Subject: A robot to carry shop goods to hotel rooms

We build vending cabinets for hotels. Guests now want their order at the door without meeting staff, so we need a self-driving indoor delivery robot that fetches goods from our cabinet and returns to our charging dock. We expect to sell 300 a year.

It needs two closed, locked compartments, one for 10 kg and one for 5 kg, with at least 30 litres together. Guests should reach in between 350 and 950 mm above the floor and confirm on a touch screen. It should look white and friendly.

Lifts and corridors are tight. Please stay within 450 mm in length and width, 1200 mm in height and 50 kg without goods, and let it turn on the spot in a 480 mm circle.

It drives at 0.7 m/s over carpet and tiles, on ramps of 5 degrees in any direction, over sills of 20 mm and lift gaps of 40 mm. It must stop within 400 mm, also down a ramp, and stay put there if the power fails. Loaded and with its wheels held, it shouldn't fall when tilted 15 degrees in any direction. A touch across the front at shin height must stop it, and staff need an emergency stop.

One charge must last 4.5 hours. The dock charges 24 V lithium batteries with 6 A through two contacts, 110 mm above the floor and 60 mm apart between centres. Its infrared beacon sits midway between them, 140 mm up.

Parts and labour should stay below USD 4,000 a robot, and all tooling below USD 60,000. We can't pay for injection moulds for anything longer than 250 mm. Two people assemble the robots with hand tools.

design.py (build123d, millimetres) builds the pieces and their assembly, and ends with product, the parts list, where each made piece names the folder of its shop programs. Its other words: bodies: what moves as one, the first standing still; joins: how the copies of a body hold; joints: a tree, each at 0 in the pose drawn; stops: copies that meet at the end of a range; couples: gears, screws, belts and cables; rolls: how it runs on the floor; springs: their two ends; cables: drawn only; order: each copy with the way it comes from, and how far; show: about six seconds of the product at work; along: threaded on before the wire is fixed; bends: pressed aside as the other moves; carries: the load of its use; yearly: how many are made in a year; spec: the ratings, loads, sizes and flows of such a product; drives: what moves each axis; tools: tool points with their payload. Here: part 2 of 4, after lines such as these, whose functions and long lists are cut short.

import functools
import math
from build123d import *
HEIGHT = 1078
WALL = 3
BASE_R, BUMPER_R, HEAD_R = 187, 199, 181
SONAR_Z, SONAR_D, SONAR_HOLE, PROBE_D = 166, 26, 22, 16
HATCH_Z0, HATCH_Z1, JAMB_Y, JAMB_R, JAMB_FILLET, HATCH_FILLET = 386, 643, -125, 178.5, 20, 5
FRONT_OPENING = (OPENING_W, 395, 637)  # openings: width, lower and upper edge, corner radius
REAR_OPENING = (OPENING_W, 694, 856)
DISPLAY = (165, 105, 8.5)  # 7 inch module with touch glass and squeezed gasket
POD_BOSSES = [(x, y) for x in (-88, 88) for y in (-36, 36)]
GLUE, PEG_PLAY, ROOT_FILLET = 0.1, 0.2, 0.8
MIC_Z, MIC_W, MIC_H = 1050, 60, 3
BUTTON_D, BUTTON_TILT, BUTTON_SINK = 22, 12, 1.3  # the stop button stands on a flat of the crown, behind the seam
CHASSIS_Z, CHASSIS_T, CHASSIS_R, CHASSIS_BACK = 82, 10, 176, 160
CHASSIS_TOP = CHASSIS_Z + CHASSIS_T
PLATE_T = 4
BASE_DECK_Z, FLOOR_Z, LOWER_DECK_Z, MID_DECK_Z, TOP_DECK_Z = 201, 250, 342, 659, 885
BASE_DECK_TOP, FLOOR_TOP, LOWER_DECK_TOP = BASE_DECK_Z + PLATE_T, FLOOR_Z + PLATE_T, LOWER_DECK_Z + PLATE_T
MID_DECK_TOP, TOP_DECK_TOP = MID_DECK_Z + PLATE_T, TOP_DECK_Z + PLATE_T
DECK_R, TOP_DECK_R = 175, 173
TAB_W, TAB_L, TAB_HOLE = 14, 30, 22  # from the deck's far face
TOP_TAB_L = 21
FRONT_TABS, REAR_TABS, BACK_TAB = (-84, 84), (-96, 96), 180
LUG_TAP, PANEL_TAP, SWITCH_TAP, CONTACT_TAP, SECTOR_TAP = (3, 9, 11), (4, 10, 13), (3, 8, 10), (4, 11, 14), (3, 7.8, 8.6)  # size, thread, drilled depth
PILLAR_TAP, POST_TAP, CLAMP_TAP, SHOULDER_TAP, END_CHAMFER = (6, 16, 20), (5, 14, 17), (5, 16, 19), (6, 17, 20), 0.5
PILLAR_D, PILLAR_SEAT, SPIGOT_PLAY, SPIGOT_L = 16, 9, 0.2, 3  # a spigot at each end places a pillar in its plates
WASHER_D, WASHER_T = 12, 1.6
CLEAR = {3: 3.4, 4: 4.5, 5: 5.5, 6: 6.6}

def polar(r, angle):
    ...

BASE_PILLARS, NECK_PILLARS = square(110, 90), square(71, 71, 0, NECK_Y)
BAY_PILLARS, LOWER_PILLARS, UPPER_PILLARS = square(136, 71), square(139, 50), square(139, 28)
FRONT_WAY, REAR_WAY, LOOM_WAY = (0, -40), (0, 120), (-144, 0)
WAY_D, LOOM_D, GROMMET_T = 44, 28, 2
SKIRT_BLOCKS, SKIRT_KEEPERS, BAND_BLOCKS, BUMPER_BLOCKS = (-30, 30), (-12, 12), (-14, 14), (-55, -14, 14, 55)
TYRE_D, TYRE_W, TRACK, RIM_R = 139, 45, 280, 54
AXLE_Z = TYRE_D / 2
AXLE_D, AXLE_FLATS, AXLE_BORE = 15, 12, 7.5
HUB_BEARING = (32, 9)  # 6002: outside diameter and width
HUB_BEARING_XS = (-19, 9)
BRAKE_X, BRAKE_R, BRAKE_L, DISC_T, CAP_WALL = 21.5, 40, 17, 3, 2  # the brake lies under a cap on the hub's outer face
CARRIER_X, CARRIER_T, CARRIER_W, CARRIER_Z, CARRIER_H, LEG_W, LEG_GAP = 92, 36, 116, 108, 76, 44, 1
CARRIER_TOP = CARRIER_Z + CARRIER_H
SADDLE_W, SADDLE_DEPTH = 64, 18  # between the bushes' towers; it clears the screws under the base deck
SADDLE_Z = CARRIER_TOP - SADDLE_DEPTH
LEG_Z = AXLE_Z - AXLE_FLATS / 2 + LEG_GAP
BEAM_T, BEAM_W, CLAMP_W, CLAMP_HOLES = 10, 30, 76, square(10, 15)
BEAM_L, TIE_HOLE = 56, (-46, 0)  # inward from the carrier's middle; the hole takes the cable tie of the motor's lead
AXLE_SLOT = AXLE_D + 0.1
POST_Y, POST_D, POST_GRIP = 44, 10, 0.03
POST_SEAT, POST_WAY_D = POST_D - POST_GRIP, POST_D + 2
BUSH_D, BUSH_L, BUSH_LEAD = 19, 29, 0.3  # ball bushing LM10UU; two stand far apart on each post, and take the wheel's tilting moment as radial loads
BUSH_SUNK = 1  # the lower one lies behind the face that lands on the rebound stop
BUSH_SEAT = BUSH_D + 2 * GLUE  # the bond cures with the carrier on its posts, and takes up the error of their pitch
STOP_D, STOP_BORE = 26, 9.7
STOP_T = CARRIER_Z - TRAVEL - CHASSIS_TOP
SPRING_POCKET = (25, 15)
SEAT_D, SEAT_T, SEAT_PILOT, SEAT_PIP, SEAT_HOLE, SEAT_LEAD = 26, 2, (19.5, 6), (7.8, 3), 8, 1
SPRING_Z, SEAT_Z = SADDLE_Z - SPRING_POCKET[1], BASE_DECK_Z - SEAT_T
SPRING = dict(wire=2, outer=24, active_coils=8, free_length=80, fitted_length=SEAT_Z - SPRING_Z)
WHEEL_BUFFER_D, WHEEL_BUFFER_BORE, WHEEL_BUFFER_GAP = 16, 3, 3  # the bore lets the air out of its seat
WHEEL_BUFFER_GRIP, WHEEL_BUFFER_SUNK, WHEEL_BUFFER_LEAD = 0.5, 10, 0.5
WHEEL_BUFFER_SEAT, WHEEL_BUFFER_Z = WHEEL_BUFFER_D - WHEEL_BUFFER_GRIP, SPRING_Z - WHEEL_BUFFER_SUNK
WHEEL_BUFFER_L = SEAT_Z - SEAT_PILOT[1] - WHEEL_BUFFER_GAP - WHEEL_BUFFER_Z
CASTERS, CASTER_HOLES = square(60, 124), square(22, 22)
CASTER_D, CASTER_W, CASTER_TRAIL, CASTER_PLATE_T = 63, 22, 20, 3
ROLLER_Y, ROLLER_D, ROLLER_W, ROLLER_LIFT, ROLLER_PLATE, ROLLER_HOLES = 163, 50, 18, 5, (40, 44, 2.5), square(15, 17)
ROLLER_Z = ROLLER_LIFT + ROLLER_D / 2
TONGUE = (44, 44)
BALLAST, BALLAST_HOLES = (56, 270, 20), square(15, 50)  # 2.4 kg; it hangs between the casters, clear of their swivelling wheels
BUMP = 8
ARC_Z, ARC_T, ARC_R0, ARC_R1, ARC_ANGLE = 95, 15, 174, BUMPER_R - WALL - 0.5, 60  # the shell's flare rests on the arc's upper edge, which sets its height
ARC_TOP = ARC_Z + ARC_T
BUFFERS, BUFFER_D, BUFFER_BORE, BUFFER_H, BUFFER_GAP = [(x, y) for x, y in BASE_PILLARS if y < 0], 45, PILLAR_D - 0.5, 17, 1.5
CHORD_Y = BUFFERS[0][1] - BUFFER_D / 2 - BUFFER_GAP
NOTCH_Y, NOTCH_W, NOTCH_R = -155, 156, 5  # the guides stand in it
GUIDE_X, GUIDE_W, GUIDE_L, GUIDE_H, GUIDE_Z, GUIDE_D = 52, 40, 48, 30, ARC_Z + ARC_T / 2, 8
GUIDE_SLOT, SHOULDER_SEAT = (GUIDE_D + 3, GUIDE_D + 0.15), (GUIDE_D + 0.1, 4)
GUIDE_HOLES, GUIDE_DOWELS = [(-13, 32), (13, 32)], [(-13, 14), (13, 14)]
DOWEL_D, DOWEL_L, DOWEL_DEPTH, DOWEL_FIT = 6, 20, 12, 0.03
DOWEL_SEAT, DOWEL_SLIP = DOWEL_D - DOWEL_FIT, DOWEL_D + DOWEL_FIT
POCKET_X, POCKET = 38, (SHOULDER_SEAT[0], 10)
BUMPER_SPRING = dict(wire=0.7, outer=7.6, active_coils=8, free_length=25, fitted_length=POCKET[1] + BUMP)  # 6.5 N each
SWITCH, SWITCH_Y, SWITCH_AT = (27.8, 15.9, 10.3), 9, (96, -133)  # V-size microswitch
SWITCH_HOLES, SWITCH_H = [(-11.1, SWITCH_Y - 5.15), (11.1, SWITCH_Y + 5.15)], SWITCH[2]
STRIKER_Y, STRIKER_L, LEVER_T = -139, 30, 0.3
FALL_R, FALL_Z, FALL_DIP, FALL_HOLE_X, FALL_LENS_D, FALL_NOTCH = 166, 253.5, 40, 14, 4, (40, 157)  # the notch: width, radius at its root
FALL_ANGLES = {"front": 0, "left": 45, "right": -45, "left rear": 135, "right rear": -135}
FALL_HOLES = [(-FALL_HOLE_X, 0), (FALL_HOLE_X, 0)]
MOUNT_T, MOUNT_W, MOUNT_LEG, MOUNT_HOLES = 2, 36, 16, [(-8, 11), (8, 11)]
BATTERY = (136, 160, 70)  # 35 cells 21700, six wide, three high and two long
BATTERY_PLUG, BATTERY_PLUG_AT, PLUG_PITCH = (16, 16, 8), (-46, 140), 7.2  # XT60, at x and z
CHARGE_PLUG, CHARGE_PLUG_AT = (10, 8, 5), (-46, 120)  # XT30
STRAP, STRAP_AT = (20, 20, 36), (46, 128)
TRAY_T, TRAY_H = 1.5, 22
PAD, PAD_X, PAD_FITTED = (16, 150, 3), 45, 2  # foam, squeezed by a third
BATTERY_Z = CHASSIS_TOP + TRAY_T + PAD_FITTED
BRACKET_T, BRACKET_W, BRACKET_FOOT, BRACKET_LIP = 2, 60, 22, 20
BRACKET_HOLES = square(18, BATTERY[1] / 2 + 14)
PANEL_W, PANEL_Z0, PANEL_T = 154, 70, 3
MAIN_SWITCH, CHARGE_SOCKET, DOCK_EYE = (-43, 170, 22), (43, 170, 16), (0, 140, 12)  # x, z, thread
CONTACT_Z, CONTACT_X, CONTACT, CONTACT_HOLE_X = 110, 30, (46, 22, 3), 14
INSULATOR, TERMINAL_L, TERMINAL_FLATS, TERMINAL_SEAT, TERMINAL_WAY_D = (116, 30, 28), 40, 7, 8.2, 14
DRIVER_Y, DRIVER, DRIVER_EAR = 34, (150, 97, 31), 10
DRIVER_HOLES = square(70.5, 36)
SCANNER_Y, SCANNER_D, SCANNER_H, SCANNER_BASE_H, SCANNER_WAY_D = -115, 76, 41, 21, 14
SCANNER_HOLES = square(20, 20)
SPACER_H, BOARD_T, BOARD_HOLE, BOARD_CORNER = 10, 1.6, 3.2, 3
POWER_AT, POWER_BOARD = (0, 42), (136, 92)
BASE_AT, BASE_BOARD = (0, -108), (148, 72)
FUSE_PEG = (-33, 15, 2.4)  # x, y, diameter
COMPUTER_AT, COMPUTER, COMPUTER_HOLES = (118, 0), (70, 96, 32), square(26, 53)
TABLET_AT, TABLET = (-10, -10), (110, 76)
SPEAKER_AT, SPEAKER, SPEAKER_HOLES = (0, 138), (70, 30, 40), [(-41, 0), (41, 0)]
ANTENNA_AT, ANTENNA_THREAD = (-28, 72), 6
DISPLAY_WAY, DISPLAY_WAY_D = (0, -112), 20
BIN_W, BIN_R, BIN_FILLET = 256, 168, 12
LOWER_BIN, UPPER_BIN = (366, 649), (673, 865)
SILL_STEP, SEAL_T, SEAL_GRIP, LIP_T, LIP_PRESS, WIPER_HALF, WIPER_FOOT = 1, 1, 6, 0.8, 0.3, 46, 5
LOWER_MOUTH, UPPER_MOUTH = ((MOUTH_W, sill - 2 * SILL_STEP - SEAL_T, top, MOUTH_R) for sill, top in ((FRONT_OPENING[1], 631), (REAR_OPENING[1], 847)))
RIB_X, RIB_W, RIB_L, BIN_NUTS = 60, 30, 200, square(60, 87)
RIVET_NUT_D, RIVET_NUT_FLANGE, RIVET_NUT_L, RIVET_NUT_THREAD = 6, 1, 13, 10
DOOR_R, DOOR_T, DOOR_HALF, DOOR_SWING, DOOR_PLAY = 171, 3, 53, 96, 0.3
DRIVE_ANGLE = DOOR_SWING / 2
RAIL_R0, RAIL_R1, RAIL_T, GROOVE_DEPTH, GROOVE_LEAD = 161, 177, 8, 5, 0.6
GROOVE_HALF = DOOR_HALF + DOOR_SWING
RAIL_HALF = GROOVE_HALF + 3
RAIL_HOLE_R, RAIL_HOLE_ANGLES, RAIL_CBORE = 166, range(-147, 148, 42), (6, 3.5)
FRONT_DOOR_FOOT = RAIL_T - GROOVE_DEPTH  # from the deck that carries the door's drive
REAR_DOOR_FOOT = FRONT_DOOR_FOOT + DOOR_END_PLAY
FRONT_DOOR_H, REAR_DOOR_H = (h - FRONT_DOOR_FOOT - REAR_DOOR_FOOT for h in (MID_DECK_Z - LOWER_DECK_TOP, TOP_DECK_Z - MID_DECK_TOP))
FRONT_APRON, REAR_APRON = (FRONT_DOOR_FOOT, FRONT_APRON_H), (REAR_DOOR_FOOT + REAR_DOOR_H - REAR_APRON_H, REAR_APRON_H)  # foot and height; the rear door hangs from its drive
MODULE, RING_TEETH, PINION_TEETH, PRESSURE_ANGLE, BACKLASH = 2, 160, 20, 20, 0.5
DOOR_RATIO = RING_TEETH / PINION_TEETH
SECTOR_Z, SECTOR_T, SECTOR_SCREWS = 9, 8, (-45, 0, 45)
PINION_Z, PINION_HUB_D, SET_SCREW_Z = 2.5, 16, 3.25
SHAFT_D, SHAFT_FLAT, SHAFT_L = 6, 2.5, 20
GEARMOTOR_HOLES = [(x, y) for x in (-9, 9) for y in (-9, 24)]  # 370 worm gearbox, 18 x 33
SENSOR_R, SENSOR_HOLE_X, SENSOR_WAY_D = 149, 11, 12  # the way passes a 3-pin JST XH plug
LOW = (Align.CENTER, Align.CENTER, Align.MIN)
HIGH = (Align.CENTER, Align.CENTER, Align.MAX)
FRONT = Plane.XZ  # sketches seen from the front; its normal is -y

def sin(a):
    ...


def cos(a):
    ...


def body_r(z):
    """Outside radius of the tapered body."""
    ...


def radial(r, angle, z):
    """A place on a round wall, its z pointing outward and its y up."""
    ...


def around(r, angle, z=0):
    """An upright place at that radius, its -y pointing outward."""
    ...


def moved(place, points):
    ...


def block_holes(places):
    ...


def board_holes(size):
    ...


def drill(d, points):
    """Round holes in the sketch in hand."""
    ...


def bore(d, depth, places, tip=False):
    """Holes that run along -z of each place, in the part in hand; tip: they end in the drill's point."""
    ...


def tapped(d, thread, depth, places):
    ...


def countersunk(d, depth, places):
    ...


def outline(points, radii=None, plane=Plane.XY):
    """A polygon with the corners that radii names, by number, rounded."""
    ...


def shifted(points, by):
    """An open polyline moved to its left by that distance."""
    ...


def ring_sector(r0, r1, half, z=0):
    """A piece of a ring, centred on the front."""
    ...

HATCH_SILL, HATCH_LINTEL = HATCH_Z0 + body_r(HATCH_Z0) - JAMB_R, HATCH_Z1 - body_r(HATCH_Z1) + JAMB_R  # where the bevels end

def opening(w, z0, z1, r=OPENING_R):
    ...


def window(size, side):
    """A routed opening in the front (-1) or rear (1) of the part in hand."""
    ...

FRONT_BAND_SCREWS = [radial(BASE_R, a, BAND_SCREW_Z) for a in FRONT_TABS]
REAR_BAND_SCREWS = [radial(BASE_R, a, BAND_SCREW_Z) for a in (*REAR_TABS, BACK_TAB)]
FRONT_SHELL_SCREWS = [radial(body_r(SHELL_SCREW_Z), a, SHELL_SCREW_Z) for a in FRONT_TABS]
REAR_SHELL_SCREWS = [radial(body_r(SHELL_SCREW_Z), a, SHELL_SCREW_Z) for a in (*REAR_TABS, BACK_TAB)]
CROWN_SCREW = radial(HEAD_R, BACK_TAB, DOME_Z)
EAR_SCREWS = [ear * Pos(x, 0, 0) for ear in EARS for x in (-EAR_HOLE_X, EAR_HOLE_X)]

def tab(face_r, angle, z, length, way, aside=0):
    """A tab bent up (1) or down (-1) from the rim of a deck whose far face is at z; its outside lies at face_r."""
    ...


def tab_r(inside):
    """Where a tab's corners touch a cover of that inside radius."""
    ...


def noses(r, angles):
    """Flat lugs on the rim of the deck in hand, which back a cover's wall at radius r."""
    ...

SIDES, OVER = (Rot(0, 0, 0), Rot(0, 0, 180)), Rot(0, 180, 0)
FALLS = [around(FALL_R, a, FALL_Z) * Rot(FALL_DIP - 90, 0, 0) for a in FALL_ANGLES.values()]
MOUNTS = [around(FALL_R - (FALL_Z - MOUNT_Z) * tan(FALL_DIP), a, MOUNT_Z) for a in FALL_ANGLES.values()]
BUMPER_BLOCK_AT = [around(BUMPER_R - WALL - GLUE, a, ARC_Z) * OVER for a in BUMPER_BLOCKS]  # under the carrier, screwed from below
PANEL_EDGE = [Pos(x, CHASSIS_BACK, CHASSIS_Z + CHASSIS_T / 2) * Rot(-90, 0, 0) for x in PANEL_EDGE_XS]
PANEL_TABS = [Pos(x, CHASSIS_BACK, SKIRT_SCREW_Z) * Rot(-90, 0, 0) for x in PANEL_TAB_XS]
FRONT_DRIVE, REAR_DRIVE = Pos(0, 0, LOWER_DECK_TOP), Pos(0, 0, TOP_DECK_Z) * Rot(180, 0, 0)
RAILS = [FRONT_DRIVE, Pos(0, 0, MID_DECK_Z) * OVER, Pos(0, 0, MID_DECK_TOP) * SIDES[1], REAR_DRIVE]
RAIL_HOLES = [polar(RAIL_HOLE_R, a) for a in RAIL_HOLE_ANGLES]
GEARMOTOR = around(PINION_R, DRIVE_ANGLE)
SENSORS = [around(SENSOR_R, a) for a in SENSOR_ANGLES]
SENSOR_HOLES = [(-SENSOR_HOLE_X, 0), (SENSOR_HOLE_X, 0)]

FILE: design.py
def make_body_floor():
    r = tab_r(BASE_R - WALL)
    with BuildPart() as part:
        with BuildSketch(Plane.XY.offset(FLOOR_Z)):
            Circle(DECK_R)
            noses(r, BAND_BLOCKS)
            with Locations(*[around(DECK_R, a) for a in FALL_ANGLES.values()]):
                RectangleRounded(FALL_NOTCH[0], 2 * (DECK_R - FALL_NOTCH[1]), 2, mode=Mode.SUBTRACT)
            drill(WAY_D, [FRONT_WAY, REAR_WAY])
            drill(PILLAR_SEAT, NECK_PILLARS + BAY_PILLARS)
            drill(CLEAR[3], [xy for m in MOUNTS for xy in moved(m, MOUNT_HOLES)])
            drill(3, moved(Pos(*POWER_AT), board_holes(POWER_BOARD)) + moved(Pos(*BASE_AT), board_holes(BASE_BOARD)) + moved(Pos(*COMPUTER_AT), COMPUTER_HOLES))
        extrude(amount=PLATE_T)
        for a in (*FRONT_TABS, *REAR_TABS, BACK_TAB):
            tab(r, a, FLOOR_Z, TAB_L, 1)
        bore(3, WALL + PLATE_T + 1, FRONT_BAND_SCREWS + REAR_BAND_SCREWS)
    return part.part


def drive_holes(drive):
    """What a deck needs for the rail, motor and sensors of one door."""
    drill(3, moved(drive, RAIL_HOLES) + [xy for s in SENSORS for xy in moved(drive * s, SENSOR_HOLES)])
    drill(CLEAR[3], moved(drive * GEARMOTOR, GEARMOTOR_HOLES))
    drill(SHAFT_D + 4, moved(drive * GEARMOTOR, [(0, 0)]))
    drill(SENSOR_WAY_D, [xy for s in SENSORS for xy in moved(drive * s, [(0, 0)])])


def make_lower_deck():
    r = tab_r(body_r(LOWER_DECK_Z - PLATE_T) - WALL)
    with BuildPart() as part:
        with BuildSketch(Plane.XY.offset(LOWER_DECK_Z)):
            Circle(DECK_R)
            drill(LOOM_D, [LOOM_WAY])
            drill(PILLAR_SEAT, BAY_PILLARS + LOWER_PILLARS)
            drive_holes(FRONT_DRIVE)
        extrude(amount=PLATE_T)
        for a in (*FRONT_TABS, *REAR_TABS, BACK_TAB):
            tab(r, a, LOWER_DECK_TOP, TAB_L, -1)
        bore(3, WALL + PLATE_T + 1, FRONT_SHELL_SCREWS + REAR_SHELL_SCREWS)
    return part.part


def make_middle_deck():
    with BuildPart() as part:
        with BuildSketch(Plane.XY.offset(MID_DECK_Z)):
            Circle(DECK_R)
            drill(LOOM_D, [LOOM_WAY])
            drill(PILLAR_SEAT, LOWER_PILLARS + UPPER_PILLARS)
            drill(CLEAR[4], BIN_NUTS)
            drill(3, moved(RAILS[1], RAIL_HOLES) + moved(RAILS[2], RAIL_HOLES))
        extrude(amount=PLATE_T)
    return part.part


def make_top_deck():
    r, tabs = tab_r(HEAD_R - WALL - 0.2), (*FRONT_TABS, *REAR_TABS, BACK_TAB)
    with BuildPart() as part:
        with BuildSketch(Plane.XY.offset(TOP_DECK_Z)):
            Circle(TOP_DECK_R)
            with Locations(*[around(r, a) for a in tabs]):  # bend reliefs
                RectangleRounded(TAB_W + 2 * PLATE_T, 5 * PLATE_T, 2, mode=Mode.SUBTRACT)
            drill(LOOM_D, [LOOM_WAY])
            drill(DISPLAY_WAY_D, [DISPLAY_WAY])
            drill(PILLAR_SEAT, UPPER_PILLARS)
            drill(CLEAR[ANTENNA_THREAD], [ANTENNA_AT])
            drill(CLEAR[4], BIN_NUTS)
            drill(3, moved(Pos(*TABLET_AT), board_holes(TABLET)) + moved(Pos(*SPEAKER_AT), SPEAKER_HOLES))
            drive_holes(REAR_DRIVE)
        extrude(amount=PLATE_T)
        for a in tabs:
            tab(r, a, TOP_DECK_Z, TOP_TAB_L, 1)
        bore(3, 21, EAR_SCREWS)
        bore(3, WALL + PLATE_T + 1, [CROWN_SCREW])
    return part.part


def pillar(length):
    """A bar with a tapped spigot at each end; length: between its shoulders."""
    with BuildPart() as part:
        Cylinder(PILLAR_D / 2, length, align=LOW)
        with Locations((0, 0, -SPIGOT_L)):
            Cylinder((PILLAR_SEAT - SPIGOT_PLAY) / 2, length + 2 * SPIGOT_L, align=LOW)
        rims = part.edges().filter_by(GeomType.CIRCLE)
        chamfer([*rims.group_by(SortBy.RADIUS)[-1], rims.sort_by(Axis.Z)[0], rims.sort_by(Axis.Z)[-1]], END_CHAMFER)
        tapped(*PILLAR_TAP, [Pos(0, 0, length + SPIGOT_L), Pos(0, 0, -SPIGOT_L) * Rot(180, 0, 0)])
    return part.part


def make_base_pillar():
    return pillar(BASE_DECK_Z - CHASSIS_TOP)


def make_neck_pillar():
    return pillar(FLOOR_Z - BASE_DECK_TOP)


def make_bay_pillar():
    return pillar(LOWER_DECK_Z - FLOOR_TOP)


def make_lower_pillar():
    return pillar(MID_DECK_Z - LOWER_DECK_TOP)


def make_upper_pillar():
    return pillar(TOP_DECK_Z - MID_DECK_TOP)


POST_L = BASE_DECK_Z - CHASSIS_Z


def make_guide_post():
    """Its foot is pressed through the chassis plate, flush below."""
    with BuildPart() as part:
        Cylinder(POST_D / 2, POST_L, align=LOW)
        chamfer(part.edges().filter_by(GeomType.CIRCLE), END_CHAMFER)
        tapped(*POST_TAP, [Pos(0, 0, POST_L)])
    return part.part


def tube(d, inside, length):
    with BuildPart() as part:
        with BuildSketch():
            Circle(d / 2)
            drill(inside, [(0, 0)])
        extrude(amount=length)
    return part.part


# ---- Suspension, hub motors and casters

CARRIER_BORES = [(0, -POST_Y), (0, POST_Y)]


def make_wheel_carrier():
    bores = [Pos(x, y, CARRIER_TOP) for x, y in CARRIER_BORES]
    with BuildPart() as part:
        with Locations((0, 0, CARRIER_Z)):
            Box(CARRIER_T, CARRIER_W, CARRIER_H, align=LOW)
            Box(CARRIER_T, LEG_W, CARRIER_Z - LEG_Z, align=HIGH)
        with Locations((0, 0, AXLE_Z + AXLE_FLATS / 2)):
            Box(CARRIER_T, AXLE_SLOT, AXLE_D, align=HIGH, mode=Mode.SUBTRACT)
        for seats, depth in ((bores, BUSH_L), (under(CARRIER_BORES, CARRIER_Z), BUSH_L + BUSH_SUNK)):
            with Locations(*seats):
                CounterSinkHole(BUSH_SEAT / 2, BUSH_SEAT / 2 + BUSH_LEAD, depth, counter_sink_angle=90)
        bore(POST_WAY_D, CARRIER_H, bores)
        with Locations((0, 0, SADDLE_Z)):
            Box(CARRIER_T, SADDLE_W, SADDLE_DEPTH, align=LOW, mode=Mode.SUBTRACT)
        bore(*SPRING_POCKET, [Pos(0, 0, SADDLE_Z)])
        with Locations((0, 0, SPRING_Z)):
            CounterSinkHole(WHEEL_BUFFER_SEAT / 2, WHEEL_BUFFER_SEAT / 2 + WHEEL_BUFFER_LEAD, WHEEL_BUFFER_SUNK, counter_sink_angle=90)
        tapped(*CLAMP_TAP, [Pos(x, y, LEG_Z) * Rot(180, 0, 0) for x, y in CLAMP_HOLES])
    return part.part


def make_axle_beam():
    """Each wheel has its own, and so follows the floor by itself. It clamps the hub's axle to the carrier, and its free end holds the motor's lead."""
    with BuildPart() as part:
        with BuildSketch() as plan:
            RectangleRounded(CARRIER_T, CLAMP_W, 4)
            RectangleRounded(BEAM_L, BEAM_W, 4, align=(Align.MAX, Align.CENTER))
            fillet([plan.vertices().sort_by_distance((-CARRIER_T / 2, side * BEAM_W / 2, 0))[0] for side in (1, -1)], 6)
            drill(CLEAR[5], [*CLAMP_HOLES, TIE_HOLE])
        extrude(amount=BEAM_T)
    return part.part


def make_guide_bush():  # its balls are left out
    return tube(BUSH_D, POST_D + 0.04, BUSH_L)


def make_spring_seat():
    with BuildPart() as part:
        Cylinder(SEAT_D / 2, SEAT_T, align=LOW)
        Cylinder(SEAT_PILOT[0] / 2, SEAT_PILOT[1], align=HIGH)
        Cylinder(SEAT_PIP[0] / 2, SEAT_T + SEAT_PIP[1], align=LOW)
        rims = part.edges().filter_by(GeomType.CIRCLE).sort_by(Axis.Z)
        chamfer([rims[0], rims[-1]], SEAT_LEAD)
    return part.part


def make_wheel_buffer():
    return tube(WHEEL_BUFFER_D, WHEEL_BUFFER_BORE, WHEEL_BUFFER_L)


def make_rebound_stop():
    return tube(STOP_D, STOP_BORE, STOP_T)


def coil(spring):
    return tube(spring["outer"], spring["outer"] - 2 * spring["wire"], spring["fitted_length"])


def make_wheel_spring():
    return coil(SPRING)


def make_bumper_spring():
    return coil(BUMPER_SPRING)


def turned_on_x(points, radii=None):
    """Revolves a section of (x, radius) points about x, in the part in hand."""
    revolve(outline(points, radii), Axis.X)


HUB_EDGE, HUB_WALL, MAGNET_R, STATOR_R, STATOR_W, STATOR_TEETH, POLES = TYRE_W / 2, 4, 46, 45.4, 22, 18, 20
AXLE_SHOULDER = CARRIER_X + CARRIER_T / 2 - TRACK / 2
AXLE_END = AXLE_SHOULDER - CARRIER_T - 2


def make_hub_axle():
    a, b = HUB_BEARING_XS[0] + HUB_BEARING[1], HUB_BEARING_XS[1]
    r, end = AXLE_D / 2, BRAKE_X + BRAKE_L
    with BuildPart() as part:
        turned_on_x([(AXLE_END, AXLE_BORE / 2), (AXLE_END, r - 0.5), (AXLE_END + 0.5, r), (a, r), (a, r + 1.5), (b, r + 1.5), (b, r), (end, r), (end, AXLE_BORE / 2)])
        with Locations((AXLE_SHOULDER, 0, AXLE_FLATS / 2 + 2), (AXLE_SHOULDER, 0, -AXLE_FLATS / 2 - 2)):
            Box(50, AXLE_D, 4, align=(Align.MAX, Align.CENTER, Align.CENTER), mode=Mode.SUBTRACT)
    return part.part


def make_hub_stator():
    with BuildPart() as part:
        with BuildSketch(Plane.YZ):
            Circle(STATOR_R)
            Circle(STATOR_R - 2.5, mode=Mode.SUBTRACT)
            with PolarLocations(STATOR_R - 1, STATOR_TEETH, 180 / STATOR_TEETH):
                Rectangle(6, 2.4, mode=Mode.SUBTRACT)
            with PolarLocations(34.5, STATOR_TEETH):
                Rectangle(19, 5)
            Circle(26)
            Circle(21.5, mode=Mode.SUBTRACT)
        extrude(amount=STATOR_W / 2, both=True)
        turned_on_x([(-5, AXLE_D / 2 + 1.5), (5, AXLE_D / 2 + 1.5), (5, 22), (-5, 22)])
    return part.part


def make_hub_windings():
    with BuildPart() as part:
        with BuildSketch(Plane.YZ):
            with PolarLocations(34.5, STATOR_TEETH):
                Rectangle(15, 9)
        extrude(amount=STATOR_W / 2 + 3, both=True)
        turned_on_x([(STATOR_W / 2 + 2, 25), (STATOR_W / 2 + 4, 25), (STATOR_W / 2 + 4, 29), (STATOR_W / 2 + 2, 29)])
        with BuildSketch(Plane.YZ):
            with PolarLocations(34.5, STATOR_TEETH):
                Rectangle(19, 5)
        extrude(amount=STATOR_W / 2, both=True, mode=Mode.SUBTRACT)
    return part.part


def make_hub_encoder():
    x = -STATOR_W / 2 - 3
    with BuildPart() as part:
        turned_on_x([(x, 22), (x - BOARD_T, 22), (x - BOARD_T, 42), (x, 42)])
    return part.part


def make_hub_magnets():
    with BuildPart() as part:
        with BuildSketch(Plane.YZ):
            Circle(RIM_R - HUB_WALL)
            Circle(MAGNET_R, mode=Mode.SUBTRACT)
            with PolarLocations(MAGNET_R, POLES):
                Rectangle(5, 1, mode=Mode.SUBTRACT)
        extrude(amount=STATOR_W / 2, both=True)
    return part.part


DISC_X, DISC_R = BRAKE_X + 2, BRAKE_R + 2


def make_hub_brake():  # springs press its armature on the disc, and its coil lifts it; they are drawn as one
    x0, x1, a, b = BRAKE_X, BRAKE_X + BRAKE_L, DISC_X - 0.1, DISC_X + DISC_T + 0.1
    with BuildPart() as part:
        turned_on_x([(x0, AXLE_D / 2), (x1, AXLE_D / 2), (x1, BRAKE_R), (b, BRAKE_R), (b, 20), (a, 20), (a, BRAKE_R), (x0, BRAKE_R)])
    return part.part


def make_hub_brake_disc():  # its rim is splined in the rotor's cap
    with BuildPart() as part:
        turned_on_x([(DISC_X, 22), (DISC_X + DISC_T, 22), (DISC_X + DISC_T, DISC_R), (DISC_X, DISC_R)])
    return part.part


def make_hub_rotor():
    x0, x1, seat, inner = HUB_BEARING_XS[1], HUB_BEARING_XS[1] + HUB_BEARING[1], HUB_BEARING[0] / 2, RIM_R - HUB_WALL
    floor, lid = BRAKE_X - 0.5, BRAKE_X + BRAKE_L + 0.5
    cap = [(HUB_EDGE, DISC_R + CAP_WALL), (lid + CAP_WALL, DISC_R + CAP_WALL), (lid + CAP_WALL, 0), (lid, 0), (lid, DISC_R), (floor, DISC_R)]
    with BuildPart() as part:
        turned_on_x([(HUB_WALL - HUB_EDGE, inner), (HUB_WALL - HUB_EDGE, RIM_R), (HUB_EDGE, RIM_R), *cap,
                     (floor, seat - 2), (x1, seat - 2), (x1, seat), (x0, seat), (x0, seat + 4), (x1 - 1, seat + 4), (x1 - 1, inner)], {4: CAP_WALL})
    return part.part


def make_hub_cover():
    x0, x1, seat, face = HUB_BEARING_XS[0], HUB_BEARING_XS[0] + HUB_BEARING[1], HUB_BEARING[0] / 2, HUB_WALL - HUB_EDGE
    with BuildPart() as part:
        turned_on_x([(-HUB_EDGE, AXLE_D / 2 + 0.2), (-HUB_EDGE, RIM_R), (face, RIM_R), (face, seat + 4), (x1, seat + 4), (x1, seat), (x0, seat), (x0, seat - 2), (x0 - 1, seat - 2), (x0 - 1, AXLE_D / 2 + 0.2)])
        with BuildSketch(Plane.YZ.offset(-HUB_EDGE)):
            with PolarLocations(RIM_R - 3, 6):
                Circle(2.5)
        extrude(amount=-1.5)  # screw heads
    return part.part

def bearing_rings(r0, r1):  # balls and seals are left out
    with BuildPart() as part:
        turned_on_x([(0, r0), (HUB_BEARING[1], r0), (HUB_BEARING[1], r1), (0, r1)])
    return part.part


def make_hub_bearing_inner():
    return bearing_rings(AXLE_D / 2, 10.2)


def make_hub_bearing_outer():
    return bearing_rings(10.25, HUB_BEARING[0] / 2)


def make_tyre():
    r = TYRE_D / 2
    with BuildPart() as part:
        turned_on_x([(-HUB_EDGE, RIM_R), (HUB_EDGE, RIM_R), (HUB_EDGE, r), (-HUB_EDGE, r)], {2: 9, 3: 9})
        for x in (-9, 0, 9):
            revolve(outline([(x - 1, r - 2), (x + 1, r - 2), (x + 1, r + 1), (x - 1, r + 1)]), Axis.X, mode=Mode.SUBTRACT)
    return part.part


CROWN_Z = CHASSIS_Z - CASTER_PLATE_T - 4


def make_caster_plate():
    with BuildPart() as part:
        with BuildSketch(Plane.XY.offset(CHASSIS_Z)):
            RectangleRounded(56, 56, 6)
            drill(CLEAR[5], CASTER_HOLES)
        extrude(amount=-CASTER_PLATE_T)
        with Locations((0, 0, CHASSIS_Z - CASTER_PLATE_T)):
            Cylinder(20, 3.95, align=HIGH)  # upper race
            Cylinder(6, 10, align=HIGH)  # kingpin
        with Locations((0, 0, CROWN_Z - 5.05)):
            Cylinder(10, 2, align=HIGH)
    return part.part


def make_caster_fork():
    hub, gap = (CASTER_TRAIL, CASTER_D / 2), CASTER_W / 2 + 0.5
    with BuildPart() as part:
        with BuildSketch(Plane.YZ):
            with BuildLine():
                Polyline((-15, CROWN_Z - 1), (hub[0] - 8, hub[1] - 4), (hub[0], hub[1] - 9), (hub[0] + 8, hub[1] - 4), (16, CROWN_Z - 1), close=True)
            make_face()
        extrude(amount=gap + 2.5, both=True)
        Box(2 * gap, 4 * CASTER_D, 4 * CASTER_D, mode=Mode.SUBTRACT)
        with Locations((0, 0, CROWN_Z)):
            Cylinder(21.5, 5, align=HIGH)
            Cylinder(6.05, 5, align=HIGH, mode=Mode.SUBTRACT)
        with Locations(Pos(0, *hub) * Rot(0, 90, 0)):
            Cylinder(4, 2 * gap + 8)
    return part.part


def make_caster_wheel():
    w, r = CASTER_W / 2, CASTER_D / 2
    with BuildPart() as part:
        turned_on_x([(-w - 0.4, 4.05), (w + 0.4, 4.05), (w + 0.4, 9), (w - 4, 11), (w - 4, 20), (w, 22), (w, r), (-w, r), (-w, 22), (4 - w, 20), (4 - w, 11), (-w - 0.4, 9)], {6: 6, 7: 6})
    return part.part


def make_anti_tip_fork():
    gap, t = ROLLER_W / 2 + 0.5, ROLLER_PLATE[2]
    with BuildPart() as part:
        extrude(outline([(-12, CHASSIS_Z), (-9, ROLLER_Z - 9), (9, ROLLER_Z - 9), (12, CHASSIS_Z)], {1: 6, 2: 6}, Plane.YZ), gap + 2, both=True)
        Box(2 * gap, ROLLER_D, 4 * CHASSIS_Z, mode=Mode.SUBTRACT)
        with BuildSketch(Plane.XY.offset(CHASSIS_Z)):
            RectangleRounded(*ROLLER_PLATE[:2], 5)
            drill(CLEAR[4], ROLLER_HOLES)
        extrude(amount=-t)
        with Locations(Pos(0, 0, ROLLER_Z) * Rot(0, 90, 0)):
            Cylinder(3, 2 * gap + 6)
    return part.part


def make_anti_tip_wheel():
    w, r = ROLLER_W / 2, ROLLER_D / 2
    with BuildPart() as part:
        turned_on_x([(-w - 0.4, 3.05), (w + 0.4, 3.05), (w + 0.4, 8), (w - 3, 10), (w - 3, 16), (w, 18), (w, r), (-w, r), (-w, 18), (3 - w, 16), (3 - w, 10), (-w - 0.4, 8)], {6: 5, 7: 5})
    return part.part


def make_ballast_plate():
    """It hangs under the chassis plate and keeps the loaded robot from falling at 15 degrees."""
    with BuildPart() as part:
        with BuildSketch():
            RectangleRounded(*BALLAST[:2], 4)
            drill(CLEAR[5], BALLAST_HOLES)
        extrude(amount=BALLAST[2])
    return part.part


# ---- Bumper, fall sensors, battery and rear panel

def in_notch(x):
    """Two places on the carrier's face toward the guides."""
    return [Pos(side * x, NOTCH_Y, GUIDE_Z) * Rot(-90, 0, 0) for side in (1, -1)]


SWITCHES = [Pos(*SWITCH_AT, ARC_TOP + SWITCH_H) * OVER, Pos(-SWITCH_AT[0], SWITCH_AT[1], ARC_TOP)]  # both levers point inward
SWITCH_SEATS = [xy for switch in SWITCHES for xy in moved(switch, SWITCH_HOLES)]


def make_bumper_carrier():
    """One flat plate, so that no bend sets the bumper's height. Its straight rear edge meets the buffers."""
    with BuildPart() as part:
        with BuildSketch(Plane.XY.offset(ARC_Z)):
            Circle(ARC_R1)
            with Locations((0, CHORD_Y)):
                Rectangle(3 * ARC_R1, 2 * ARC_R1, align=(Align.CENTER, Align.MIN), mode=Mode.SUBTRACT)
            add(ring_sector(ARC_R0, ARC_R1, ARC_ANGLE))
            with Locations((0, NOTCH_Y)):
                RectangleRounded(NOTCH_W, ARC_R1, NOTCH_R, align=(Align.CENTER, Align.MIN), mode=Mode.SUBTRACT)
            drill(4, block_holes(BUMPER_BLOCK_AT))
        extrude(amount=ARC_T)
        bore(*SHOULDER_SEAT, in_notch(GUIDE_X))
        tapped(*SHOULDER_TAP, in_notch(GUIDE_X))
        bore(*POCKET, in_notch(POCKET_X))
        tapped(*SWITCH_TAP, [Pos(x, y, ARC_TOP) for x, y in SWITCH_SEATS])
    return part.part


def make_bumper_buffer():
    return tube(BUFFER_D, BUFFER_BORE, BUFFER_H)


GUIDE_MOUTH = Pos(0, 0, GUIDE_Z - CHASSIS_TOP) * Rot(90, 0, 0)
DOWEL_HOLES = [Pos(x, y) * OVER for x, y in GUIDE_DOWELS]
STRIKER_HOLES = [Pos(side * GUIDE_W / 2, STRIKER_Y - NOTCH_Y - BUMP, ARC_TOP + SWITCH_H / 2 - CHASSIS_TOP) * Rot(0, side * 90, 0) for side in (1, -1)]  # for either side of the robot


def make_bumper_guide():
    """Its long slot holds the bumper level and lets it rock, so that a push low down or off centre doesn't jam it. Two dowels take a side blow."""
    with BuildPart() as part:
        Box(GUIDE_W, GUIDE_L, GUIDE_H, align=(Align.CENTER, Align.MIN, Align.MIN))
        with BuildSketch(Plane(GUIDE_MOUTH)):
            SlotOverall(*GUIDE_SLOT)
        extrude(amount=-GUIDE_L, mode=Mode.SUBTRACT)
        bore(CLEAR[4], GUIDE_H, [Pos(x, y, GUIDE_H) for x, y in GUIDE_HOLES])
        bore(DOWEL_SLIP, DOWEL_DEPTH, DOWEL_HOLES, tip=True)
        bore(DOWEL_SEAT, DOWEL_DEPTH, STRIKER_HOLES, tip=True)
    return part.part


SHOULDER_L = GUIDE_L + BUMP + SHOULDER_SEAT[1]


def make_shoulder_screw():  # ISO 7379, 8 x 60
    with BuildPart() as part:
        Cylinder(6.5, 5.5, align=LOW)
        Cylinder(GUIDE_D / 2, SHOULDER_L, align=HIGH)
        Cylinder(3, SHOULDER_L + 11, align=HIGH)
        hex_socket(4, 5.5, 3)
    return part.part


def make_bumper_switch():
    with BuildPart() as part:
        with BuildSketch():
            with Locations((0, SWITCH_Y)):
                RectangleRounded(*SWITCH[:2], 2)
            drill(3.1, SWITCH_HOLES)
        extrude(amount=SWITCH_H)
        add(make_switch_lever(), mode=Mode.SUBTRACT)
    return part.part


def make_switch_lever():
    with BuildPart() as part:
        tip = STRIKER_Y + DOWEL_D / 2 - SWITCH_AT[1] - LEVER_T  # it presses on the striker
        line = [(-7, SWITCH_Y + 5), (-7, LEVER_T), (9, tip), (15, tip)]
        extrude(outline([*line, *shifted(line, LEVER_T)[::-1]], plane=Plane.XY.offset(3)), 4, dir=(0, 0, 1))
    return part.part


def make_fall_sensor():
    with BuildPart() as part:
        with BuildSketch():
            SlotOverall(2 * FALL_HOLE_X + 8, 8)
            drill(CLEAR[3], FALL_HOLES)
        extrude(amount=-2)
        Box(20, 11, 12, align=HIGH)
        with Locations((-5, 0, -12), (5, 0, -12)):
            Cylinder(FALL_LENS_D / 2, 1, align=HIGH)
    return part.part


SENSOR_FACE = MOUNTS[0].inverse() * FALLS[0]
MOUNT_THREADS = [Pos(x, y) * OVER for x, y in MOUNT_HOLES] + [SENSOR_FACE * Pos(x, y) * OVER for x, y in FALL_HOLES]


def make_sensor_bracket():
    """Its foot lies under the body floor, and its leg rises through the notch."""
    t = MOUNT_T
    under = [(MOUNT_LEG, 0), (0, 0), (-MOUNT_LEG * sin(FALL_DIP), MOUNT_LEG * cos(FALL_DIP))]
    with BuildPart() as part:
        extrude(outline([*under, *shifted(under, -t)[::-1]], {1: 2 * t, 4: t}, Plane.YZ), MOUNT_W / 2, both=True)
        bore(3, t, MOUNT_THREADS)
    return part.part


def make_battery():
    with BuildPart() as part:
        Box(*BATTERY, align=LOW)
        fillet(part.edges(), 4)
        for size, (x, z) in ((BATTERY_PLUG, BATTERY_PLUG_AT), (CHARGE_PLUG, CHARGE_PLUG_AT)):
            with Locations((x, BATTERY[1] / 2, z - BATTERY_Z)):
                Box(*size, align=(Align.CENTER, Align.MIN, Align.CENTER))
        with BuildSketch(Plane.YZ.offset(STRAP_AT[0])):  # pull strap
            with Locations((BATTERY[1] / 2, STRAP_AT[1] - BATTERY_Z)):
                RectangleRounded(2 * STRAP[1], STRAP[2], 10)
                RectangleRounded(2 * STRAP[1] - 3, STRAP[2] - 3, 8.5, mode=Mode.SUBTRACT)
        extrude(amount=STRAP[0] / 2, both=True)
    return part.part


def make_battery_pad():
    with BuildPart() as part:
        with BuildSketch():
            RectangleRounded(*PAD[:2], 4)
        extrude(amount=PAD[2])
    return part.part


def make_battery_tray():
    t, x = TRAY_T, BATTERY[0] / 2 + 0.5
    points = [(-x - t, TRAY_H), (-x - t, 0), (x + t, 0), (x + t, TRAY_H), (x, TRAY_H), (x, t), (-x, t), (-x, TRAY_H)]
    with BuildPart() as part:
        extrude(outline(points, {1: 2 * t, 2: 2 * t, 5: t, 6: t}, FRONT), BATTERY[1] / 2, both=True)
        with BuildSketch():
            RectangleRounded(BRACKET_W, BATTERY[1] / 2 + BRACKET_FOOT, 3, align=(Align.CENTER, Align.MAX))
        extrude(amount=t)
        bore(CLEAR[4], t, [Pos(x, y, t) for x, y in BRACKET_HOLES if y < 0])
    return part.part


def make_battery_bracket():
    """The rear one clamps the battery on its pads. The front one stands higher, on the tray's tongue, and lets it slide out behind."""
    t, end, h = BRACKET_T, BATTERY[1] / 2, TRAY_T + PAD_FITTED + BATTERY[2]
    under = [(end - BRACKET_LIP, h), (end + 0.5, h), (end + 0.5, 0), (end + BRACKET_FOOT, 0)]
    with BuildPart() as part:
        extrude(outline([*under, *shifted(under, t)[::-1]], {1: t, 2: 2 * t, 5: t, 6: 2 * t}, Plane.YZ), BRACKET_W / 2, both=True)
        bore(CLEAR[4], t, [Pos(x, y, t) for x, y in BRACKET_HOLES if y > 0])
    return part.part


PANEL_Y = CHASSIS_BACK + PANEL_T


def on_panel(x, z, out=0):
    return Pos(x, PANEL_Y + out, z) * Rot(-90, 0, 0)


PANEL_PARTS = (MAIN_SWITCH, CHARGE_SOCKET, DOCK_EYE)
TERMINAL_XS, FIXING_XS = (CONTACT_X - CONTACT_HOLE_X, CONTACT_HOLE_X - CONTACT_X), (CONTACT_X + CONTACT_HOLE_X, -CONTACT_X - CONTACT_HOLE_X)
INSULATOR_HOLES = [Pos(x, 0, INSULATOR[2]) for x in FIXING_XS] + [Pos(x, 0, 0) * Rot(180, 0, 0) for x in (-CONTACT_X, CONTACT_X)]


def make_rear_panel():
    t = PANEL_T
    with BuildPart() as part:
        with BuildSketch(FRONT.offset(-PANEL_Y)):
            with Locations((0, PANEL_Z0)):
                RectangleRounded(PANEL_W, BASE_DECK_Z - PANEL_Z0, 6, align=(Align.CENTER, Align.MIN))
                RectangleRounded(TONGUE[0] + 6, 2 * (CHASSIS_TOP + 1 - PANEL_Z0), 2, mode=Mode.SUBTRACT)
        extrude(amount=t)
        for x, z, d in PANEL_PARTS:
            bore(d + 0.3, t, [on_panel(x, z)])  # 22.3 is the standard hole of IEC 60947-5 buttons
        bore(TERMINAL_WAY_D, t, [on_panel(x, CONTACT_Z) for x in TERMINAL_XS])
        bore(CLEAR[4], t, [on_panel(x, CONTACT_Z) for x in (-CONTACT_X, CONTACT_X)] + [p * Pos(0, 0, t) for p in PANEL_EDGE + PANEL_TABS])
    return part.part


def make_contact_block():
    depth = INSULATOR[2]
    with BuildPart() as part:
        Box(*INSULATOR, align=LOW)
        bore(TERMINAL_SEAT, depth, [Pos(x, 0, depth) for x in TERMINAL_XS])
        tapped(*CONTACT_TAP, INSULATOR_HOLES)
    return part.part


def make_charging_contact():
    with BuildPart() as part:
        with BuildSketch():
            RectangleRounded(*CONTACT[:2], 4)
        extrude(amount=CONTACT[2])
        countersunk(4, CONTACT[2], [Pos(x, 0, CONTACT[2]) for x in (-CONTACT_HOLE_X, CONTACT_HOLE_X)])
    return part.part


def panel_unit(thread, depth, steps):
    """A part that is put through the panel and held by a ring nut; steps: the diameters and heights outside."""
    with BuildPart() as part:
        Cylinder(thread / 2, 12, align=HIGH)
        Cylinder(thread / 2 - 1, depth, align=HIGH)
        z = 0
        for d, h in steps:
            with Locations((0, 0, z)):
                Cylinder(d / 2, h, align=LOW)
            z += h
        fillet(part.edges().sort_by(Axis.Z)[-1], steps[-1][1] / 3)
    return part.part


def make_stop_button():  # its mushroom stands on the head
    return panel_unit(BUTTON_D, 34, [(28, 6), (16, 10), (40, 12)])


def make_main_switch():
    return panel_unit(MAIN_SWITCH[2], 24, [(26, 2), (19, 3)])


def make_charge_socket():
    return panel_unit(CHARGE_SOCKET[2], 18, [(20, 2), (17, 8)])


def make_dock_eye():
    return panel_unit(DOCK_EYE[2], 22, [(15, 2), (9, 3)])


def nut(d, flats, h):
    with BuildPart() as part:
        with BuildSketch():
            RegularPolygon(flats / 2, 6, major_radius=False)
            drill(d, [(0, 0)])
        extrude(amount=h)
    return part.part


# ---- Containers and doors

def bin_form(z0, z1, rib, inset):
    """A container's tub. Its floor is flat, to be wiped out; two hollow ribs, rib high, stand on its roof and take its screws."""
    with BuildPart() as form:
        with BuildSketch(Plane.XY.offset(z0 + inset)):
            Circle(BIN_R - inset)
            Rectangle(BIN_W - 2 * inset, 2 * BIN_R, mode=Mode.INTERSECT)
        extrude(amount=z1 - z0 - 2 * inset)
        fillet(form.edges(), BIN_FILLET - inset)
        with BuildSketch(Plane.XY.offset(z1 - inset)):
            with Locations((-RIB_X, 0), (RIB_X, 0)):
                SlotOverall(RIB_L - 2 * inset, RIB_W - 2 * inset, rotation=90)
        extrude(amount=rib)
        fillet(form.edges().group_by(Axis.Z)[-1], 5 - inset)
        fillet([e for f in form.faces().filter_by(Plane.XY).group_by(Axis.Z)[1] for w in f.inner_wires() for e in w.edges()], 3 + inset)
    return form.part


LOWER_RIB, UPPER_RIB = MID_DECK_Z - RIVET_NUT_FLANGE - LOWER_BIN[1], TOP_DECK_Z - RIVET_NUT_FLANGE - UPPER_BIN[1]
LOWER_FOOT_H, UPPER_FOOT_H = LOWER_BIN[0] - LOWER_DECK_TOP, UPPER_BIN[0] - MID_DECK_TOP


def container(levels, rib, mouth, side):
    with BuildPart() as part:
        add(bin_form(*levels, rib, 0))
        add(bin_form(*levels, rib, WALL), mode=Mode.SUBTRACT)
        window(mouth, side)
        bore(RIVET_NUT_D, WALL + 1, [Pos(x, y, levels[1] + rib) for x, y in BIN_NUTS])
    return part.part


def mouth_slab(mouth, grow, r0, r1):
    """A curved slab between two radii, its outline that of a container's mouth, grown."""
    w, z0, z1, r = mouth
    with BuildPart() as slab:
        extrude(opening(w + 2 * grow, z0 - grow, z1 + grow, r + grow), BUMPER_R)
        extrude(ring_sector(r0, r1, DOOR_HALF), HEIGHT, dir=(0, 0, 1), mode=Mode.INTERSECT)
    return slab.part


def mouth_seal(mouth):
    """A channel that grips the edge of a container's mouth; its lip runs on the inside of the door and its apron."""
    inner = BIN_R - WALL
    with BuildPart() as part:
        add(mouth_slab(mouth, 0, inner, DOOR_R + LIP_PRESS))
        for r in (inner - SEAL_T, BIN_R):
            add(mouth_slab(mouth, SEAL_GRIP, r, r + SEAL_T))
        add(mouth_slab(mouth, -SEAL_T, inner - WALL, DOOR_R + DOOR_T), mode=Mode.SUBTRACT)
    return part.part


def make_lower_mouth_seal():
    return mouth_seal(LOWER_MOUTH)


def make_upper_mouth_seal():
    return mouth_seal(UPPER_MOUTH)


def sill_wiper(wall):
    """A strip that is stuck inside a shell; its lip runs on the outside of the door and its apron. wall: the shell's outer face, as (radius, z) up to the sill."""
    back, front = shifted(wall, WALL + GLUE), shifted(wall, WALL + GLUE + LIP_T)
    tip, low = DOOR_R + DOOR_T - LIP_PRESS, wall[-1][1] - 2 * SILL_STEP
    section = [*back, (tip, low + LIP_T), (tip, low), (front[-1][0], low), *front[-2::-1]]
    with BuildPart() as part:
        revolve(outline(section, plane=Plane(Rot(0, 0, -90 - WIPER_HALF) * FRONT.location)), Axis.Z, 2 * WIPER_HALF)
    return part.part


def make_front_sill_wiper():
    return sill_wiper([(JAMB_R + WIPER_FOOT * sin(45), HATCH_SILL - WIPER_FOOT * cos(45)), (JAMB_R, HATCH_SILL), (JAMB_R, FRONT_OPENING[1])])


def make_rear_sill_wiper():
    return sill_wiper([(body_r(z), z) for z in (REAR_OPENING[1] - 2 * SILL_STEP - WIPER_FOOT, REAR_OPENING[1])])


def make_lower_container():  # 20.4 litres
    return container(LOWER_BIN, LOWER_RIB, LOWER_MOUTH, -1)


def make_upper_container():  # 13.7 litres
    return container(UPPER_BIN, UPPER_RIB, UPPER_MOUTH, 1)


def make_rivet_nut():  # closed, so that steam stays out of the frame; drawn without the bulge that setting raises
    with BuildPart() as part:
        Cylinder(5, RIVET_NUT_FLANGE, align=LOW)
        Cylinder(RIVET_NUT_D / 2, RIVET_NUT_L, align=LOW)
        Cylinder(2, RIVET_NUT_THREAD, align=LOW, mode=Mode.SUBTRACT)
    return part.part


DOOR_SCREWS = [radial(DOOR_R + DOOR_T, a, SECTOR_Z + SECTOR_T / 2) for a in SECTOR_SCREWS]
SECTOR_HOLES = [p * Pos(0, 0, -DOOR_T) for p in DOOR_SCREWS]


def door(foot, height, apron):
    """A low apron trails the door in its groove: with the door open, it fills the slot along the sill."""
    with BuildPart() as part:
        extrude(ring_sector(DOOR_R, DOOR_R + DOOR_T, DOOR_HALF, foot), height, dir=(0, 0, 1))
        extrude(Rot(0, 0, -DOOR_SWING / 2) * ring_sector(DOOR_R, DOOR_R + DOOR_T, DOOR_HALF + DOOR_SWING / 2, apron[0]), apron[1], dir=(0, 0, 1))
        countersunk(3, DOOR_T + 1, DOOR_SCREWS)
    return part.part


def make_front_door():
    return door(FRONT_DOOR_FOOT, FRONT_DOOR_H, FRONT_APRON)


def make_rear_door():
    return door(REAR_DOOR_FOOT, REAR_DOOR_H, REAR_APRON)


GROOVE_W, GROOVE_R = DOOR_T + 2 * DOOR_PLAY, DOOR_R + DOOR_T / 2
GROOVE_END = GROOVE_HALF - math.degrees(math.sqrt(GROOVE_W**2 - DOOR_T**2) / 2 / GROOVE_R) + 0.03  # the door's corners meet the round ends


def groove():
    with BuildSketch(Plane.XY.offset(RAIL_T)) as sketch:
        with BuildLine(mode=Mode.PRIVATE) as track:
            CenterArc((0, 0), GROOVE_R, -90 - GROOVE_END, 2 * GROOVE_END)
        SlotArc(track.edge(), GROOVE_W)
    return sketch.sketch


def make_door_rail():
    with BuildPart() as part:
        extrude(ring_sector(RAIL_R0, RAIL_R1, RAIL_HALF), RAIL_T, dir=(0, 0, 1))
        fillet(part.edges().filter_by(Axis.Z), 2)
        extrude(groove(), GROOVE_DEPTH, dir=(0, 0, -1), mode=Mode.SUBTRACT)
        chamfer(part.faces().sort_by(Axis.Z)[-1].inner_wires()[0].edges(), GROOVE_LEAD)
        with Locations(*[(x, y, RAIL_T) for x, y in RAIL_HOLES]):
            CounterBoreHole(CLEAR[3] / 2, RAIL_CBORE[0] / 2, RAIL_CBORE[1])
    return part.part


def flank(teeth, r, thickness):
    """Half the angle of an involute tooth at radius r, if it is that thick on its pitch circle."""
    pitch = MODULE * teeth / 2
    inv = lambda a: math.tan(a) - a
    return math.degrees(thickness / 2 / pitch + inv(math.radians(PRESSURE_ANGLE)) - inv(math.acos(min(pitch * cos(PRESSURE_ANGLE) / r, 1))))


def make_door_sector():  # internal teeth, module 2
    pitch, step = MODULE * RING_TEETH / 2, 360 / RING_TEETH
    tip, root, count = pitch - MODULE, pitch + 1.25 * MODULE, int(DOOR_HALF / step)
    wide, narrow = (flank(RING_TEETH, r, math.pi * MODULE / 2 + BACKLASH) for r in (tip, root))
    gaps = [polar(r, (k + 0.5) * step + a) for k in range(-count, count) for r, a in ((tip, -wide), (root, -narrow), (root, narrow), (tip, wide))]
    with BuildPart() as part:
        with BuildSketch(Plane.XY.offset(SECTOR_Z)):
            with BuildLine():
                Polyline(polar(DOOR_R, -DOOR_HALF), polar(tip, -DOOR_HALF), *gaps, polar(tip, DOOR_HALF), polar(DOOR_R, DOOR_HALF))
                ThreePointArc(polar(DOOR_R, DOOR_HALF), polar(DOOR_R, 0), polar(DOOR_R, -DOOR_HALF))
            make_face()
        extrude(amount=SECTOR_T, dir=(0, 0, 1))
        tapped(*SECTOR_TAP, SECTOR_HOLES)
    return part.part


PINION_H = SECTOR_Z + SECTOR_T - PINION_Z
PINION_HUB_H = PINION_H - SECTOR_T
PINION_TURN = ((round(DRIVE_ANGLE * RING_TEETH / 360 - 0.5) + 0.5) * 360 / RING_TEETH - DRIVE_ANGLE) * DOOR_RATIO  # a tooth in the nearest gap
SET_SCREW = Pos(PINION_HUB_D / 2, 0, SET_SCREW_Z) * Rot(0, 90, 0)


def make_door_pinion():
    pitch = MODULE * PINION_TEETH / 2
    root, base, tip = pitch - 1.25 * MODULE, pitch * cos(PRESSURE_ANGLE), pitch + MODULE
    half = {r: flank(PINION_TEETH, r, math.pi * MODULE / 2) for r in (root, base, pitch, tip)}
    with BuildSketch() as tooth:
        with BuildLine():
            for side in (-1, 1):
                ThreePointArc(*[polar(r, side * half[r]) for r in (base, pitch, tip)])
            ThreePointArc(polar(tip, -half[tip]), polar(tip, 0), polar(tip, half[tip]))
            Polyline(polar(base, -half[base]), polar(root - 0.5, -half[root]), polar(root - 0.5, half[root]), polar(base, half[base]))
        make_face()
    with BuildPart() as part:
        with BuildSketch(Plane.XY.offset(PINION_HUB_H)):
            Circle(root)
            with PolarLocations(0, PINION_TEETH):
                add(tooth.sketch)
        extrude(amount=SECTOR_T)
        Cylinder(PINION_HUB_D / 2, PINION_HUB_H, align=LOW)
        with Locations(Rot(180, 0, 0)):
            CounterSinkHole(SHAFT_D / 2, SHAFT_D / 2 + 0.4, counter_sink_angle=90)
        bore(3, PINION_HUB_D / 2, [SET_SCREW])
    return part.part


GEARBOX_H = 24


def make_door_motor():  # its mounting face on z = 0, the can pointing to +y
    with BuildPart() as part:
        with Locations((0, 8, 0)):
            Box(32, 46, GEARBOX_H, align=HIGH)
        fillet(part.edges().filter_by(Axis.Z), 3)
        with Locations(Pos(0, 31, -13) * Rot(-90, 0, 0)):
            Cylinder(12.2, 31, align=LOW)
        bore(SHAFT_D + 0.06, 18, [Pos()])
        with Locations((0, 0, -8)):
            Cylinder(12.05, 6.1, mode=Mode.SUBTRACT)
        bore(3, 5, [Pos(x, y) for x, y in GEARMOTOR_HOLES])
    return part.part


def make_door_motor_shaft():
    with BuildPart() as part:
        with Locations((0, 0, SHAFT_L)):
            Cylinder(SHAFT_D / 2 - 0.005, SHAFT_L + 17.5, align=HIGH)
            with Locations((SHAFT_FLAT + 1, 0, 0)):
                Box(2, SHAFT_D, SHAFT_L - 4, align=HIGH, mode=Mode.SUBTRACT)
        with Locations((0, 0, -8)):
            Cylinder(12, 6)  # worm wheel
    return part.part


def make_door_sensor():
    with BuildPart() as part:
        with BuildSketch():
            SlotOverall(2 * SENSOR_HOLE_X + 7, 8)
            drill(CLEAR[3], SENSOR_HOLES)
        extrude(amount=2)
        Box(12, 11, 16, align=LOW)
    return part.part


# ---- Boards and bought electrics

def board(size):
    with BuildPart() as part:
        with BuildSketch():
            RectangleRounded(*size, BOARD_CORNER)
            drill(BOARD_HOLE, board_holes(size))
        extrude(amount=BOARD_T)
    return part.part


def make_power_board():
    with BuildPart() as part:
        add(board(POWER_BOARD))
        bore(FUSE_PEG[2], BOARD_T, [Pos(*FUSE_PEG[:2], BOARD_T)])
    return part.part


def make_base_board():
    return board(BASE_BOARD)


def make_android_board():
    with BuildPart() as part:
        add(board(TABLET))
        with Locations((0, 0, BOARD_T)):
            Box(40, 40, 3, align=LOW)
            with GridLocations(5, 0, 8, 1):
                Box(1.5, 40, 14, align=LOW)  # heat sink
            with Locations((-TABLET[0] / 2 + 10, 0)):
                Box(20, 48, 13, align=LOW)  # network, supply
            with Locations((0, TABLET[1] / 2 - 4), (0, 4 - TABLET[1] / 2)):
                Box(70, 6, 7, align=LOW)  # rows of sockets
            with Locations((38, 0)):
                Box(26, 44, 5, align=LOW)  # 4G modem
    return part.part


def finned_box(size, flange, holes, hole_d):
    with BuildPart() as part:
        with BuildSketch():
            RectangleRounded(*flange, 3)
            drill(hole_d, holes)
        extrude(amount=2)
        Box(size[0], size[1], size[2] - 4, align=LOW)
        with GridLocations(8, 0, int(size[0] / 8), 1):
            Box(2, size[1], size[2], align=LOW)
    return part.part


def make_servo_driver():
    return finned_box((DRIVER[0] - 2 * DRIVER_EAR, *DRIVER[1:]), DRIVER[:2], DRIVER_HOLES, CLEAR[4])


def make_navigation_computer():
    return finned_box(COMPUTER, (COMPUTER[0], COMPUTER[1] + 20), COMPUTER_HOLES, CLEAR[3])


def make_scanner_base():
    with BuildPart() as part:
        Cylinder(SCANNER_D / 2, SCANNER_BASE_H, align=LOW)
        chamfer(part.edges().sort_by(Axis.Z)[-1], 2)
        Cylinder(12, SCANNER_BASE_H + 6, align=LOW)
        with Locations((0, 0, SCANNER_BASE_H + 6)):
            Cylinder(14, 3, align=LOW)
        bore(3, 6, [Pos(x, y) * Rot(180, 0, 0) for x, y in SCANNER_HOLES])
    return part.part


def make_scanner_head():
    z = SCANNER_BASE_H + 0.5
    with BuildPart() as part:
        with Locations((0, 0, z)):
            Cylinder(SCANNER_D / 2 - 3, SCANNER_H - z, align=LOW)
            fillet(part.edges().sort_by(Axis.Z)[-1], 4)
            Cylinder(12.05, 6, align=LOW, mode=Mode.SUBTRACT)
        with Locations((0, 0, SCANNER_BASE_H + 5.95)):
            Cylinder(14.05, 3.1, align=LOW, mode=Mode.SUBTRACT)
        bore(8, 8, [Pos(x, -SCANNER_D / 2, 31) * Rot(90, 0, 0) for x in (-11, 11)])  # emitter and receiver
    return part.part


def make_sonar():
    with BuildPart() as part:
        Cylinder(PROBE_D / 2, 22, align=HIGH)
        with Locations((0, 0, -13)):
            Cylinder(PROBE_D / 2 + 2, 9, align=HIGH)
    return part.part


def make_display():
    with BuildPart() as part:
        Box(*DISPLAY, align=HIGH)
    return part.part

def make_display_plate():
    with BuildPart() as part:
        with BuildSketch():
            RectangleRounded(2 * POD_BOSSES[-1][0] + 9, 2 * POD_BOSSES[-1][1] + 10, 4)
            RectangleRounded(110, 44, 8, mode=Mode.SUBTRACT)
            drill(CLEAR[3], POD_BOSSES)
        extrude(amount=-TRAY_T)
    return part.part


def make_speaker():
    with BuildPart() as part:
        with BuildSketch():
            SlotOverall(2 * SPEAKER_HOLES[1][0] + 10, 10)
            drill(CLEAR[3], SPEAKER_HOLES)
        extrude(amount=2)
        Box(*SPEAKER, align=LOW)
        with Locations(Pos(0, SPEAKER[1] / 2, SPEAKER[2] / 2) * Rot(-90, 0, 0)):
            Cone(6, 17, 5, align=HIGH, mode=Mode.SUBTRACT)
    return part.part


def make_antenna():
    with BuildPart() as part:
        Cone(9, 5, 70, align=LOW)
        fillet(part.edges().sort_by(Axis.Z)[-1], 4)
        Cylinder(ANTENNA_THREAD / 2, 9, align=HIGH)
    return part.part


def make_microphone():
    with BuildPart() as part:
        Box(MIC_W + 8, 10, 3, align=HIGH)
    return part.part


def make_light_strip():
    with BuildPart() as part:
        extrude(ring_sector(BASE_R - 3.6, BASE_R - 2.05, 15.5), 4, both=True)
    return part.part


@functools.cache
def grommet(hole, t):
    r = hole / 2
    with BuildPart() as part:
        revolve(outline([(r - GROMMET_T, -1.5), (r + 1.5, -1.5), (r + 1.5, 0), (r, 0), (r, t), (r + 1.5, t), (r + 1.5, t + 1.5), (r - GROMMET_T, t + 1.5)], {0: 1, 7: 1}, FRONT), Axis.Z)
    return part.part


# ---- Standard parts

def hex_socket(flats, top, depth):
    with BuildSketch(Plane.XY.offset(top), mode=Mode.PRIVATE) as key:
        RegularPolygon(flats / 2, 6, major_radius=False)
    extrude(key.sketch, -depth, mode=Mode.SUBTRACT)


@functools.cache
def cap_screw(d, length):  # ISO 4762
    head, key = {3: (5.5, 2.5), 4: (7, 3), 5: (8.5, 4), 6: (10, 5)}[d]
    with BuildPart() as part:
        Cylinder(head / 2, d, align=LOW)
        Cylinder(d / 2, length, align=HIGH)
        hex_socket(key, d, 0.55 * d)
    return part.part


@functools.cache
def pillar_screw(length):  # ISO 4762 M6 with a captive washer; length: under the head
    with BuildPart() as part:
        Cylinder(WASHER_D / 2, WASHER_T, align=LOW)
        with Locations((0, 0, WASHER_T)):
            add(cap_screw(6, length))
    return part.part
